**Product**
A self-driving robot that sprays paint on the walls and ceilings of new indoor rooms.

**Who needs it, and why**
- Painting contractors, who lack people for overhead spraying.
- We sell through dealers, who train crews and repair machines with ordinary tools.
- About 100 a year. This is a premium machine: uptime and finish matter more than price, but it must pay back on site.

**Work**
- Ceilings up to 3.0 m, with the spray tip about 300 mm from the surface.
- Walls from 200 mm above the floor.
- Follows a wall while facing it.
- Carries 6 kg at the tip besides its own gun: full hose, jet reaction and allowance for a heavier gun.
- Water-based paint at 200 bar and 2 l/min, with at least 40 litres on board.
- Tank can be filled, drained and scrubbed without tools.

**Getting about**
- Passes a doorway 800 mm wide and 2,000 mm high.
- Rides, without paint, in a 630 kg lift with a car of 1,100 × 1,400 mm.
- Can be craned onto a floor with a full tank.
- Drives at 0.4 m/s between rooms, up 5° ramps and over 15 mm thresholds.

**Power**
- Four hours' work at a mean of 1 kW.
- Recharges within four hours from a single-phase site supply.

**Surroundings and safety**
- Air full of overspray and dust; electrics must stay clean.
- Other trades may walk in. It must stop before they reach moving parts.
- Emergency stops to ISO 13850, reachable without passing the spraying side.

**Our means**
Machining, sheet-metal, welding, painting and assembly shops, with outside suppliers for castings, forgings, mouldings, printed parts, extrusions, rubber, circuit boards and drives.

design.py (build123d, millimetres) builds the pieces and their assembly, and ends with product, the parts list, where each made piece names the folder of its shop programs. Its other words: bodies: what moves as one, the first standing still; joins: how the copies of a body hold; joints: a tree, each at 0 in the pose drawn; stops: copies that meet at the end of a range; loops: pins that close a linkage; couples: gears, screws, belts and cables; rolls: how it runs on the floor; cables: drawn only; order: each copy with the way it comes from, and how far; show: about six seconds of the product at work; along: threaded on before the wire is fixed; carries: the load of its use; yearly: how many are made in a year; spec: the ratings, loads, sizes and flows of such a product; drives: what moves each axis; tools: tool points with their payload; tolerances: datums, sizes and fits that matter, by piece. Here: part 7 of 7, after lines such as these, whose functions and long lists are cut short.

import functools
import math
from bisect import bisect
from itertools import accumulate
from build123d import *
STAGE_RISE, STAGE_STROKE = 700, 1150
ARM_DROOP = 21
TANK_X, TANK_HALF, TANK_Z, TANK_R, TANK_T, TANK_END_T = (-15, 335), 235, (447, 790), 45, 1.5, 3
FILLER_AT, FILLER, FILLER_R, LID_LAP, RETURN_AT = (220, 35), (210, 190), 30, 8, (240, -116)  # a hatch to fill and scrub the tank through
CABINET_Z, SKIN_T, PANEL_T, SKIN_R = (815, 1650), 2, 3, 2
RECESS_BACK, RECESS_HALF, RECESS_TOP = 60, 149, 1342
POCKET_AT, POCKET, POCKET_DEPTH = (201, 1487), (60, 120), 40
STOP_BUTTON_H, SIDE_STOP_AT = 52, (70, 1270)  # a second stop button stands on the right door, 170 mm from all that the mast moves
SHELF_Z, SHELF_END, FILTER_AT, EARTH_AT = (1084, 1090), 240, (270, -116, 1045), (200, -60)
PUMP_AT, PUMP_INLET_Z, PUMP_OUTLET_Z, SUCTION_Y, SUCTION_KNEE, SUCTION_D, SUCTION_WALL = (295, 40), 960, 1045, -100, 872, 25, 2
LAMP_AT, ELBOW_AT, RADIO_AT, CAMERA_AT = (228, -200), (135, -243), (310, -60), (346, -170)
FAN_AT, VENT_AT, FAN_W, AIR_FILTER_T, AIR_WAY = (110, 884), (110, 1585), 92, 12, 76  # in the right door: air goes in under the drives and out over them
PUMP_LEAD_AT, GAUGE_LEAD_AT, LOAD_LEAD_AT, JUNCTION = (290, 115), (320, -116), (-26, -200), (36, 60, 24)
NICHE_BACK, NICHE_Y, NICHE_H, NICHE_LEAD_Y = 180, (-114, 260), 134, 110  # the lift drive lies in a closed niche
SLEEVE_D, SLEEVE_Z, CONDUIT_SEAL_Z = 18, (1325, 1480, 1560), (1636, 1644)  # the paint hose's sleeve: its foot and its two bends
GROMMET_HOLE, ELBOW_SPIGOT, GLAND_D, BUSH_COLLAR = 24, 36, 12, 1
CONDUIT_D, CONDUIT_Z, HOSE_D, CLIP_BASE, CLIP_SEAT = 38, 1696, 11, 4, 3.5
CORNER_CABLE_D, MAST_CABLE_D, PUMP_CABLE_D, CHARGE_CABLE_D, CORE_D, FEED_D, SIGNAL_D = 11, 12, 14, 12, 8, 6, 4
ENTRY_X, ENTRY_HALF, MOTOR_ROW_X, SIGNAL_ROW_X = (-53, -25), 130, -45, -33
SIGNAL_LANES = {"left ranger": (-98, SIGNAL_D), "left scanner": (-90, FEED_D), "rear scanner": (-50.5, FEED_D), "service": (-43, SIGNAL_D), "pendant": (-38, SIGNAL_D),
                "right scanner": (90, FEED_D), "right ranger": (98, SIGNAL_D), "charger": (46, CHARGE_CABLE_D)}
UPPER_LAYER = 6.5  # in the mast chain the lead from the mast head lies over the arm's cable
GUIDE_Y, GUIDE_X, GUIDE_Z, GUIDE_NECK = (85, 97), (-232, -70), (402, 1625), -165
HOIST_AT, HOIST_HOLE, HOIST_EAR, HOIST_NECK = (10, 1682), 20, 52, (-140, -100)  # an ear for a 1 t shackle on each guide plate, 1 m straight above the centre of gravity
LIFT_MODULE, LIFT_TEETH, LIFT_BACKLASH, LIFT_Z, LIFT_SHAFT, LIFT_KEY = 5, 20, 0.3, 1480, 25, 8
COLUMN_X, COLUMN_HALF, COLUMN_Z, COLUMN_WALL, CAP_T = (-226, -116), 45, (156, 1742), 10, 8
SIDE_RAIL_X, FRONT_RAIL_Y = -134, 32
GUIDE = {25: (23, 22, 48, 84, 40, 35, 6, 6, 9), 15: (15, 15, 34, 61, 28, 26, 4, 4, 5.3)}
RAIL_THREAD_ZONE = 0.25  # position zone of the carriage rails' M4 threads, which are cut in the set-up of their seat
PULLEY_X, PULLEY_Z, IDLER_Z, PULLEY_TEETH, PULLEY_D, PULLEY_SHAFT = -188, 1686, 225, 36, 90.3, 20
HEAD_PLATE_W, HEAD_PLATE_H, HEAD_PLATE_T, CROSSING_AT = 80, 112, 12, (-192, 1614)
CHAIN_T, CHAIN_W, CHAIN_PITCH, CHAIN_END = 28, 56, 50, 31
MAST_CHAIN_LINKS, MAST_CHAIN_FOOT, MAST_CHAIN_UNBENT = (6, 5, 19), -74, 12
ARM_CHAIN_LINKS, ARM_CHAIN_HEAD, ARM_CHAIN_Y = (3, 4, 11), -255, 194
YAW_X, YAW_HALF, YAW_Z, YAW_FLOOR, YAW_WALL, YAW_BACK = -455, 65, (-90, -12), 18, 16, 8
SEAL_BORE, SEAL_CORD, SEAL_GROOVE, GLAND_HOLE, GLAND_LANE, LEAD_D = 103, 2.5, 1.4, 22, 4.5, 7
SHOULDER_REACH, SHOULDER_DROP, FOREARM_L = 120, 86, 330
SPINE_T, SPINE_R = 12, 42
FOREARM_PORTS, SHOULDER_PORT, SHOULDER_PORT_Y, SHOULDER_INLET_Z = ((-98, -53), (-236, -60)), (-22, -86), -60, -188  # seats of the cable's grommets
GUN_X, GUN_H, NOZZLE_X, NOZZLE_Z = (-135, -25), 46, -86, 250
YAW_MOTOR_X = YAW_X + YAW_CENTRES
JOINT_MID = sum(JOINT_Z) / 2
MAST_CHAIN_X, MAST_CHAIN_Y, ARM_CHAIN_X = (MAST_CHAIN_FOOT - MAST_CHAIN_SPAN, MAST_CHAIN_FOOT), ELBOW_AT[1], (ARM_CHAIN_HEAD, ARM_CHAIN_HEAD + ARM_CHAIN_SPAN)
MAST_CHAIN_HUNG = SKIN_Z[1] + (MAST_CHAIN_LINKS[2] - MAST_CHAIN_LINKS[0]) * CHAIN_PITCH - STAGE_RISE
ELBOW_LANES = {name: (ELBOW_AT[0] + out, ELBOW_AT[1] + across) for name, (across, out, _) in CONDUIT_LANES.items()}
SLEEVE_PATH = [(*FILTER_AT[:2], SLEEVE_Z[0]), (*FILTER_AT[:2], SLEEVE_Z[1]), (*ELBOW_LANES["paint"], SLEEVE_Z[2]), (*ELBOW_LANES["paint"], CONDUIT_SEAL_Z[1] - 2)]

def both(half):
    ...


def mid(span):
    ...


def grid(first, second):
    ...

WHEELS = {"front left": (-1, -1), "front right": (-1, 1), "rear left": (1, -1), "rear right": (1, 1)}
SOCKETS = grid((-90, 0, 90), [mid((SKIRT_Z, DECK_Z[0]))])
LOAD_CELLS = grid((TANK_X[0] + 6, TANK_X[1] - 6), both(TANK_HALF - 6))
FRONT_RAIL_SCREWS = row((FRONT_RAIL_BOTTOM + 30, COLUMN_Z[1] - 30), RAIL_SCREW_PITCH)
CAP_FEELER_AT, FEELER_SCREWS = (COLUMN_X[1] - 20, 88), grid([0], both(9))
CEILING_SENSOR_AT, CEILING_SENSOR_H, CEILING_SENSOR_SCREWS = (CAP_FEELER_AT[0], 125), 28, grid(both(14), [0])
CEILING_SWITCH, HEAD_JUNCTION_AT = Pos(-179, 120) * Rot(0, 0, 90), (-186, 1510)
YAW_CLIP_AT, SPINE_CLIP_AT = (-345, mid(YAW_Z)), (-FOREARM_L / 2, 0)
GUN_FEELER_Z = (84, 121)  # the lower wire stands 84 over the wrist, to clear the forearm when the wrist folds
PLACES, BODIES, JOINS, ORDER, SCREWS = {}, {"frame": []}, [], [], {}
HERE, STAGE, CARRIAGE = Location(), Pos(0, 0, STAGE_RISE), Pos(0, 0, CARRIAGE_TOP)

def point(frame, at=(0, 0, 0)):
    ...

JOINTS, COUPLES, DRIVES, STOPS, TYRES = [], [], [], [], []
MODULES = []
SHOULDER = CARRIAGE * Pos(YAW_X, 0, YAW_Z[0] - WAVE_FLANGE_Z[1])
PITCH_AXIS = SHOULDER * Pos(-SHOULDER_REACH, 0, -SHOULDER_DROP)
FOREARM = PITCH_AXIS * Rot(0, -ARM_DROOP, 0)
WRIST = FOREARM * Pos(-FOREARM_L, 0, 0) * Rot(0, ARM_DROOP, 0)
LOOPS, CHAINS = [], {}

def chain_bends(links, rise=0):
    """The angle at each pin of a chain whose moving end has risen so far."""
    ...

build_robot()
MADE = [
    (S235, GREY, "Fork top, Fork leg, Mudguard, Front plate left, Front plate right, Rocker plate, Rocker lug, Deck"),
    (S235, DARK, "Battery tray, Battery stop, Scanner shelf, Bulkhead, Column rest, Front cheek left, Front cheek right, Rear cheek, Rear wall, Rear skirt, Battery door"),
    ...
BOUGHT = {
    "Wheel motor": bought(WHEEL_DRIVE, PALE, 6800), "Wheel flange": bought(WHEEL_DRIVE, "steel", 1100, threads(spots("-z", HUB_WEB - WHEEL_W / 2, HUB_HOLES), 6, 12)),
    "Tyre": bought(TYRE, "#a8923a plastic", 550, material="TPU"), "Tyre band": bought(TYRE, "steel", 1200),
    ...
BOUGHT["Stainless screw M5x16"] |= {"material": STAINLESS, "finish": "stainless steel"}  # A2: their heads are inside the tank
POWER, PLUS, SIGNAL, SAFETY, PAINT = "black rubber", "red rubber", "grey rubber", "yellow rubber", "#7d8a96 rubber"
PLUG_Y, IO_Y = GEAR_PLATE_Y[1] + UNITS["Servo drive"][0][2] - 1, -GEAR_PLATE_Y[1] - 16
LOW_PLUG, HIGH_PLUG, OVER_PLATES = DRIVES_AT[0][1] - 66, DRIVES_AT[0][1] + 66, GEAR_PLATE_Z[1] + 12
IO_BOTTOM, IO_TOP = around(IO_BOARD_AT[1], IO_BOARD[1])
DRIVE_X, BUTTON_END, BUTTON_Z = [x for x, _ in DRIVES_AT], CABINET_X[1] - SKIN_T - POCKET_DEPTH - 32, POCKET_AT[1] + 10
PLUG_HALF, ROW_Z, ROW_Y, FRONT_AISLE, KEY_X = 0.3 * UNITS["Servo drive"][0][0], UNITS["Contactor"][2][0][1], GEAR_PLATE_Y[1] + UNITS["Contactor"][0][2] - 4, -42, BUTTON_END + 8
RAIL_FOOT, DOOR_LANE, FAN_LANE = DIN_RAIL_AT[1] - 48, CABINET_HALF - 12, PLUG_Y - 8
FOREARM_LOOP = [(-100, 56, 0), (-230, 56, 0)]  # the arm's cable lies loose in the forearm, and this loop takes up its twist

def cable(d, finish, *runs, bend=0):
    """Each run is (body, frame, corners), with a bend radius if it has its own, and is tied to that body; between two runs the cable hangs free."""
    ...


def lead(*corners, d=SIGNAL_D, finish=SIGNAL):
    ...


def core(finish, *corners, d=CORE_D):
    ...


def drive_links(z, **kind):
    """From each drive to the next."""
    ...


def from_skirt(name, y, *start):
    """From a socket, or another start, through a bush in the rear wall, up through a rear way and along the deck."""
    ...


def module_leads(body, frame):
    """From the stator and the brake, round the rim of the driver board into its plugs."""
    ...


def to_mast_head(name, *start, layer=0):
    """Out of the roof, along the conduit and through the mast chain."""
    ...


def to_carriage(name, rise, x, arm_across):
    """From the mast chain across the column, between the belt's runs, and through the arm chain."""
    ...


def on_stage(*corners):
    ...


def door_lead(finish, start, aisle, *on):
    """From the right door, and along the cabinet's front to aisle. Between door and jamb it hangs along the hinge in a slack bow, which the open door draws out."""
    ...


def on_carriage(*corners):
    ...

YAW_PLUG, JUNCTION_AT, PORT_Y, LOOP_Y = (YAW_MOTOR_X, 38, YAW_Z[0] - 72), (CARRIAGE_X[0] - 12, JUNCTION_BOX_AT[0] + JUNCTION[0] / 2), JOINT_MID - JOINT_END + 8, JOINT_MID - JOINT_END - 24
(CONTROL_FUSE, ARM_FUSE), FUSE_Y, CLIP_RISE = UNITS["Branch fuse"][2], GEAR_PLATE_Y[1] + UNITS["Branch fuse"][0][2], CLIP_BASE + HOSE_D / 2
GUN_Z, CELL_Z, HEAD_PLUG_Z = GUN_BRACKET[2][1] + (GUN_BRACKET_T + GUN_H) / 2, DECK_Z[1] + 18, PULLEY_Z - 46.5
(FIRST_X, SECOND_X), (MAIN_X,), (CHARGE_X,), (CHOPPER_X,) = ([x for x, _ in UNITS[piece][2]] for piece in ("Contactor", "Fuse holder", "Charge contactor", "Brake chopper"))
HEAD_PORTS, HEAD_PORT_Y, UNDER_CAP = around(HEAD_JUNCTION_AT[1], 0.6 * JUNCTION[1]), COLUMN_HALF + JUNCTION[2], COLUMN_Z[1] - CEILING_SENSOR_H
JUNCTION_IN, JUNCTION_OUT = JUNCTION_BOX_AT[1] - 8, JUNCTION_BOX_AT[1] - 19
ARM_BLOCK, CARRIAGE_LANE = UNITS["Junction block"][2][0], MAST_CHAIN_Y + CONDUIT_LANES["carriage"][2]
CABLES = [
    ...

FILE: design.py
    *(core(finish, (FIRST_X + 19.8, ROW_Y, ROW_Z + up), (SECOND_X - 19.8, ROW_Y, ROW_Z + up)) for up, finish in ((24, PLUS), (-24, POWER))),
    *(line for start, level, turn, z, finish in ((SECOND_X - 10, 1020, 310, HIGH_PLUG - 23, PLUS), (SECOND_X + 10, 1008, 320, HIGH_PLUG - 7, POWER)) for line in (
        core(finish, (start, ROW_Y, ROW_Z + 31), (start, ROW_Y, level), (turn, ROW_Y, level), (turn, PLUG_Y, z), (DRIVE_X[5] + PLUG_HALF, PLUG_Y, z)),
        *drive_links(z, d=CORE_D, finish=finish))),
    core(POWER, (DRIVE_X[3], PLUG_Y, HIGH_PLUG), (DRIVE_X[3], PLUG_Y, 1225), (CHOPPER_X, 210, 1255), (CHOPPER_X, 210, 1280)),
    core(POWER, *from_skirt("charger", SOCKETS[2][0]), (SIGNAL_ROW_X, SIGNAL_LANES["charger"][0], 1010), (-47, 100, 1010), (-47, 200, 1010), (CHARGE_X, 200, ROW_Z + 30), d=CHARGE_CABLE_D),
    core(PLUS, (CHARGE_X + 20, 190, ROW_Z + 18), (CHARGE_X + 27, 190, ROW_Z + 18), d=FEED_D), core(PLUS, (MAIN_X - 27, 190, ROW_Z - 22), (MAIN_X - 20, 190, ROW_Z - 22), d=FEED_D),
    core(POWER, (CHARGE_X, 223, ROW_Z - 23), (CHARGE_X, 223, 876), (FIRST_X - 10, 223, 876), (FIRST_X - 10, 223, ROW_Z - 40), d=FEED_D),
    core(POWER, (FIRST_X - 33, 190, ROW_Z - 18), (CONTROL_FUSE[0] + 10, 190, ROW_Z - 18), d=FEED_D),
    core(POWER, (CONTROL_FUSE[0], 196, ROW_Z + 30), (CONTROL_FUSE[0], 196, 1000), (KEY_X, 196, 1000), (KEY_X, 196, BUTTON_Z - 8), d=FEED_D),
    core(POWER, (KEY_X, 206, BUTTON_Z - 8), (KEY_X, 206, 1390), (KEY_X, 233, 1340), (105, 233, 1340), d=FEED_D),
    core(POWER, (-15, 200, 1360), (FRONT_AISLE, 200, 1360), (FRONT_AISLE, -240, 1360), (133, -240, 1360), (133, -240, 1235), (133, -197, 1215), (133, -197, 1190), d=FEED_D),
    # Stop circuit
    lead((25, -200, 1208), (25, -200, 1235), (25, -255, 1255), (25, -255, 1440), (260, -POCKET_AT[0], 1440), (275, -POCKET_AT[0], BUTTON_Z), (BUTTON_END, -POCKET_AT[0], BUTTON_Z), finish=SAFETY),
    door_lead(SAFETY, [(SIDE_STOP_AT[0] - 10, 268, SIDE_STOP_AT[1]), (30, DOOR_LANE, SIDE_STOP_AT[1])], (-50, -190), (-50, -190, 1224), (10, -190, 1224), (10, -190, 1208)),
    lead((40, -180, 940), (40, -180, RAIL_FOOT), finish=SAFETY),
    lead((12, -182, RAIL_FOOT), (12, -182, 1092), (FRONT_AISLE, -182, 1092), (FRONT_AISLE, 180, 1092), (-18, 180, 1092), (-18, 180, 1027), (FIRST_X, 180, 1027),
         (FIRST_X, 180, ROW_Z + 40), finish=SAFETY),
    lead((FIRST_X + 33, 180, ROW_Z), (SECOND_X - 33, 180, ROW_Z), finish=SAFETY),
    lead((12, -190, RAIL_FOOT), (12, -190, LOW_PLUG + 14), (FRONT_AISLE, -190, LOW_PLUG + 14), (FRONT_AISLE, PLUG_Y, LOW_PLUG + 14), (DRIVE_X[0] - PLUG_HALF, PLUG_Y, LOW_PLUG + 14), finish=SAFETY),
    *drive_links(LOW_PLUG + 14, finish=SAFETY),
    # Bus
    lead((30, -223, 1369), (30, -223, 1392), (FRONT_AISLE, -223, 1392), (FRONT_AISLE, PLUG_Y, 1392), (DRIVE_X[0], PLUG_Y, 1392), (DRIVE_X[0], PLUG_Y, HIGH_PLUG)),
    *drive_links(LOW_PLUG + 24),
    lead((DRIVE_X[5] + PLUG_HALF, PLUG_Y, LOW_PLUG + 24), (296, PLUG_Y, LOW_PLUG + 24), (296, 177, LOW_PLUG + 24), (296, 177, ARM_BLOCK[1]), (ARM_BLOCK[0] + 18, 177, ARM_BLOCK[1])),
    # Control
    lead((140, -190, 1190), (140, -190, 1240), (70, -190, 1240), (70, -190, 1280)),
    lead((75, -200, 1215), (75, -200, 1232), (50, -223, 1262), (50, -223, 1291)),
    lead((122, -190, 1160), (105, -190, 1160)), lead((65, -190, 1160), (47.5, -190, 1160)), lead((190, -190, 1130), (190, -190, 1061)),
    *(lead((47.5, y, 1160), (65, y, 1160)) for y in (-200, -210, -220)),  # the scanners' Ethernet
    lead((160, IO_Y, 1190), (160, IO_Y, IO_BOTTOM)),
    lead((80, -223, 1369), (80, -223, OVER_PLATES), (160, IO_Y, OVER_PLATES), (160, IO_Y, IO_TOP)),
    lead((*LAMP_AT, CABINET_Z[1] - 32), (*LAMP_AT, 1560), (215, IO_Y, 1440), (215, IO_Y, IO_TOP)),
    *(lead((*at, CABINET_Z[1] - GLAND_D), (*at, z), (190, y, z), (190, y, 1250), (x, -215, 1250), (x, -215, 1215)) for at, z, y, x in ((RADIO_AT, 1575, -250, 96), (CAMERA_AT, 1595, -258, 86))),
    lead((CAMERA_AT[0] - 5, CAMERA_AT[1], 1710), (285, -160, 1722), (232, -130, 1712), (232, -110, 1666), (RADIO_AT[0] - 52, -110, 1666), finish=POWER),
    door_lead(SIGNAL, [(80, DOOR_LANE, FAN_AT[1] + FAN_W / 2), (80, DOOR_LANE, 968)], (-36, -230), (240, -230, 1258), (240, IO_Y, 1268), (240, IO_Y, IO_BOTTOM)),
    lead((FILTER_AT[0] + 24, FILTER_AT[1], 1150), (*GAUGE_LEAD_AT, 1150), (*GAUGE_LEAD_AT, 1425), (242, IO_Y, 1425), (242, IO_Y, IO_TOP)),
    *(lead((x - 14, y, CELL_Z), (LOAD_CELLS[0][0] + 14, y, CELL_Z)) for x, y in LOAD_CELLS[2:]),
    lead((LOAD_CELLS[1][0], LOAD_CELLS[1][1] - 14, CELL_Z), (LOAD_CELLS[0][0], LOAD_CELLS[0][1] + 14, CELL_Z)),
    lead((LOAD_CELLS[0][0] - 7, LOAD_CELLS[0][1] + 12, CELL_Z), (*LOAD_LEAD_AT, CELL_Z), (*LOAD_LEAD_AT, 1266), (195, LOAD_LEAD_AT[1], 1266), (200, IO_Y, 1274), (200, IO_Y, IO_BOTTOM)),
    # Pump and mast
    lead((EARTH_AT[0], EARTH_AT[1] + 4, SHELF_Z[1] + 2), (EARTH_AT[0], -44, SHELF_Z[1] + 8), (EARTH_AT[0], PUMP_AT[1] - 62, SHELF_Z[1] + 8), d=3, finish="#8fb520 rubber"),
    core(POWER, (DRIVE_X[5] + 7, PLUG_Y, HIGH_PLUG), (DRIVE_X[5] + 7, PLUG_Y, 1230), (PUMP_LEAD_AT[0], PLUG_Y, 1425), (*PUMP_LEAD_AT, 1425), (*PUMP_LEAD_AT, 1295), (160, PUMP_LEAD_AT[1], 1295),
         (160, 85, 1235), d=PUMP_CABLE_D),
    core(POWER, (DRIVE_X[4] - 7, PLUG_Y, HIGH_PLUG), (DRIVE_X[4] - 7, PLUG_Y, 1360), (222, PLUG_Y, LIFT_Z), (222, NICHE_LEAD_Y, LIFT_Z), (102, NICHE_LEAD_Y, LIFT_Z), (102, 157, LIFT_Z), d=MAST_CABLE_D),
    cable(MAST_CABLE_D, POWER, *to_mast_head("carriage", (DRIVE_X[4] + 7, PLUG_Y, HIGH_PLUG), (DRIVE_X[4] + 7, PLUG_Y, 1350), (245, PLUG_Y, SLEEVE_Z[2]), (40, ELBOW_LANES["carriage"][1], SLEEVE_Z[2])),
          ("stage", STAGE, [(MAST_CHAIN_X[0], CARRIAGE_LANE, MAST_CHAIN_HUNG - 20), (MAST_CHAIN_X[0], CARRIAGE_LANE, HEAD_PLUG_Z), (PULLEY_X - 10, MAST_CHAIN_Y + 2, HEAD_PLUG_Z)])),
    # Mast head: sensor, plunger switch and both feelers each have a lead to the junction block on the column, and one cable of eight cores runs from there to drive 5
    cable(SIGNAL_D, SIGNAL, on_stage((*CEILING_SENSOR_AT, UNDER_CAP), (*CEILING_SENSOR_AT, 1690), (-173, 100, 1660), (-173, 100, HEAD_PORTS[0]), (-180, HEAD_PORT_Y, HEAD_PORTS[0]))),
    cable(SIGNAL_D, SAFETY, on_stage(point(CEILING_SWITCH, (0, 0, UNDER_CAP)), point(CEILING_SWITCH, (0, 0, 1690)), (-177, 112, 1650), (-177, 112, HEAD_PORTS[1]), (-186, HEAD_PORT_Y, HEAD_PORTS[1]))),
    cable(SIGNAL_D, SIGNAL, on_stage((CAP_FEELER_AT[0] - 22, CAP_FEELER_AT[1], 1734), (-173, CAP_FEELER_AT[1], 1734), (-173, CAP_FEELER_AT[1], HEAD_PORTS[1]), (-178, HEAD_PORT_Y, HEAD_PORTS[1]))),
    cable(SIGNAL_D, SIGNAL, on_stage((-166, -134, 1735), (-140, -134, 1735), (-140, -134, 1700), (-140, -74, 1650), (-189, -70, 1622), (-189, 75, 1622), (-210, 88, 1626),
                                     (-210, 88, HEAD_PORTS[1]), (-194, HEAD_PORT_Y, HEAD_PORTS[1]))),
    cable(SIGNAL_D, SIGNAL, *to_mast_head("mast head", (DRIVE_X[4], 240, 1205), (DRIVE_X[4], 240, 1390), (195, 225, 1450), (195, -225, 1450), (*ELBOW_LANES["mast head"], 1480), layer=UPPER_LAYER),
          on_stage(*((MAST_CHAIN_X[0] + UPPER_LAYER, MAST_CHAIN_Y, z) for z in (MAST_CHAIN_HUNG - 20, 1622)), (-189, -200, 1612), (-189, -100, 1606), (-189, 92, 1606), (-189, 92, 1560),
                   (-200, 100, 1540), (-200, 100, HEAD_PORTS[0]), (-192, HEAD_PORT_Y, HEAD_PORTS[0]))),
    # Arm: the cable enters each joint on its axis, where it only twists; it is a robot cable for 360 degrees a metre each way
    core(POWER, (DRIVE_X[5] - 7, PLUG_Y, HIGH_PLUG), (ARM_FUSE[0], PLUG_Y, ARM_FUSE[1] - 18), (ARM_FUSE[0], FUSE_Y, ARM_FUSE[1] - 18), d=LEAD_D),
    core(POWER, (ARM_FUSE[0] + 10, 177, ARM_BLOCK[1]), (ARM_BLOCK[0] - 18, 177, ARM_BLOCK[1]), d=LEAD_D),
    cable(LEAD_D, POWER, *to_mast_head("arm", (ARM_BLOCK[0] + 10, 177, ARM_BLOCK[1] + 30), (ARM_BLOCK[0] + 10, 177, 1540), (ARM_BLOCK[0] + 10, -225, 1540)),
          *to_carriage("arm", 27, CROSSING_AT[0] + 7, -7),
          on_carriage((ARM_CHAIN_HEAD, ARM_CHAIN_Y - 7, -20), (ARM_CHAIN_HEAD, ARM_CHAIN_Y - 7, 35), (YAW_MOTOR_X, 115, 35), (YAW_MOTOR_X, 100, YAW_PLUG[2]), YAW_PLUG), bend=33),
    cable(LEAD_D, POWER, on_carriage((YAW_MOTOR_X, 34, YAW_PLUG[2] - 11), (YAW_MOTOR_X, 34, -242), (JUNCTION_AT[0], -40, -238), (JUNCTION_AT[0], -90, JUNCTION_IN), (*JUNCTION_AT, JUNCTION_IN))),
    cable(LEAD_D, SIGNAL, on_carriage((*JUNCTION_AT, JUNCTION_OUT), (JUNCTION_AT[0], -95, JUNCTION_OUT), (-340, 0, -350), (YAW_X, 0, -350), (YAW_X, 0, -328)),
          ("shoulder", SHOULDER, [(0, 0, -185), (0, 0, SHOULDER_PORT[1]), (SHOULDER_PORT[0], -32, SHOULDER_PORT[1]), (SHOULDER_PORT[0], LOOP_Y, SHOULDER_PORT[1]),
                                  (GLAND_LANE - SHOULDER_REACH, LOOP_Y, -SHOULDER_DROP), (GLAND_LANE - SHOULDER_REACH, PORT_Y, -SHOULDER_DROP)])),
    cable(LEAD_D, SIGNAL, ("shoulder", PITCH_AXIS, [(-GLAND_LANE, PORT_Y, 0), (-GLAND_LANE, LOOP_Y + 22, 0)]),
          ("forearm", FOREARM, [(-28, LOOP_Y, 0), (-50, LOOP_Y, 0), (-122, -22, 0), *FOREARM_LOOP, (-207, -22, 0), (-280, LOOP_Y, 0), (26 - FOREARM_L, LOOP_Y, 0)]),
          ("wrist", WRIST, [(0, LOOP_Y + 22, -GLAND_LANE), (0, PORT_Y, -GLAND_LANE)])),
    *(line for module in MODULES for line in module_leads(*module)),
    cable(LEAD_D, SIGNAL, ("wrist", WRIST, [(0, PORT_Y, GLAND_LANE), (0, LOOP_Y, GLAND_LANE), (0, LOOP_Y, 70), (50, -60, GUN_Z), (50, -28, GUN_Z)])),
    *(cable(SIGNAL_D, SIGNAL, ("wrist", WRIST, [(x, -23, GUN_Z), (x, y, GUN_Z), (-126, y, z), (-126, -15, z)])) for x, y, z in zip((-115, -126), (-48, -40), GUN_FEELER_Z)),
    lead((PUMP_AT[0], PUMP_AT[1] - 45, PUMP_OUTLET_Z), (PUMP_AT[0], -20, PUMP_OUTLET_Z), (FILTER_AT[0], -72, FILTER_AT[2]), (FILTER_AT[0], 62 - RECESS_HALF, FILTER_AT[2]), d=HOSE_D, finish=PAINT),
    cable(HOSE_D, PAINT, *to_mast_head("paint", (*FILTER_AT[:2], FILTER_AT[2] + 155), SLEEVE_PATH[1]), *to_carriage("paint", 10, CROSSING_AT[0] - 4, 5.5),
          on_carriage((ARM_CHAIN_HEAD, ARM_CHAIN_Y + 5.5, -20), (ARM_CHAIN_HEAD, ARM_CHAIN_Y + 5.5, 52), *((YAW_CLIP_AT[0], YAW_HALF + CLIP_RISE, z) for z in (52, -100))),
          ("shoulder", SHOULDER, [(30, 120, -150), (-110, 120, -285), (-180, 110, -285)]),
          ("forearm", FOREARM, [(SPINE_CLIP_AT[0], JOINT_MID + SPINE_T + CLIP_RISE, z) for z in both(60)]),
          ("wrist", WRIST, [(75, 125, 190), (15, 125, 190), (15, 125, 105), (GUN_X[1] + 40, 0, 105), (GUN_X[1] + 40, 0, GUN_Z - GUN_H / 2 - 18)])),
    lead((*FILTER_AT[:2], FILTER_AT[2] - 44), (*FILTER_AT[:2], 950), (*RETURN_AT, 850), (*RETURN_AT, TANK_Z[1] - 150), d=10, finish=PAINT),
]

def stroke(start, end):
    """Stage and carriage run together, while each chain rolls on link by link."""
    step = int(math.copysign(2 * CHAIN_PITCH, end - start))
    for rise in range(start + step, end + step, step):
        move = {"stage": rise, "carriage": rise}
        for name, links in (("mast chain", MAST_CHAIN_LINKS), ("arm chain", ARM_CHAIN_LINKS)):
            turns = [now - drawn for now, drawn in zip(chain_bends(links, rise), chain_bends(links))]
            move.update({body: turn for (body, _, _), turn in zip(CHAINS[name][1:-1], turns[1:])})
        yield {"move": move, "seconds": 0.18, "steady": True}


product = {
    "name": "Wall finishing robot",
    "yearly": 100,
    "pieces": {**{piece: {"folder": piece.lower().replace(" ", "_"), "material": material, "finish": finish} for material, finish, names in MADE for piece in names.split(", ")}, **BOUGHT},
    "bodies": BODIES,
    "joins": JOINS,
    "joints": JOINTS,
    "couples": COUPLES,
    "stops": STOPS,
    "drives": DRIVES,
    "loops": LOOPS,
    "rolls": {"along": [0, 1, 0], "wheels": TYRES},
    # The payload, full hose, jet reaction and a heavier gun, is an estimate
    "tools": [{"on": "Spray gun-1", "at": point(WRIST, (NOZZLE_X, 0, NOZZLE_Z)), "payload_kg": 6}],
    "cables": CABLES,
    "order": ORDER,
    "show": [
        {"move": {"wrist pitch": -90, "arm pitch": ARM_DROOP}, "seconds": 0.7},
        *stroke(0, -STAGE_RISE),
        {"move": {"roll": 400}, "seconds": 0.7},
        *stroke(-STAGE_RISE, 200),
        {"move": {"shoulder yaw": 45, "arm pitch": 60, "wrist pitch": -40}, "seconds": 0.8},
        {"move": {"shoulder yaw": -45}, "seconds": 0.9},
        {"move": {"shoulder yaw": 0, **{f"{wheel} steering": 90 * fore * side for wheel, (fore, side) in WHEELS.items()}}, "seconds": 0.7},
    ],
    "tolerances": {"Column": {"general": "ISO 2768-mK", "datums": [[COLUMN_X[0], 0, mid(COLUMN_Z)], [SIDE_RAIL_X, COLUMN_HALF, COLUMN_Z[0] + 10], [COLUMN_X[1] - COLUMN_WALL / 2, 0, COLUMN_Z[1]]],
                              "features": [{"at": [COLUMN_X[0] + COLUMN_WALL / 2, y, z], "d": GUIDE[15][7], "position": RAIL_THREAD_ZONE} for y, z in grid(both(FRONT_RAIL_Y), FRONT_RAIL_SCREWS)]}},
    "carries": [{"on": ["Tank bottom-1"], "newtons": 700}],  # 54 litres of paint
    "spec": {"grams": 550000, "volts": 51.2, "watts": 1000, "run_hours": 4,
             "loads": [{"on": f"Guide plate-{k}", "newtons": 3000, "way": [0, 0, 1], "at": [HOIST_AT[0], side * mid(GUIDE_Y), HOIST_AT[1] + HOIST_HOLE / 2]}
                       for k, side in ((1, 1), (2, -1))],  # hoisted with a full tank
             "flows": [{"of": "water-based paint", "bar": 1, "in": [PUMP_AT[0], SUCTION_Y, TANK_Z[0] + 30], "out": [PUMP_AT[0], PUMP_AT[1] - 42, PUMP_OUTLET_Z], "bore": 6}]},
}
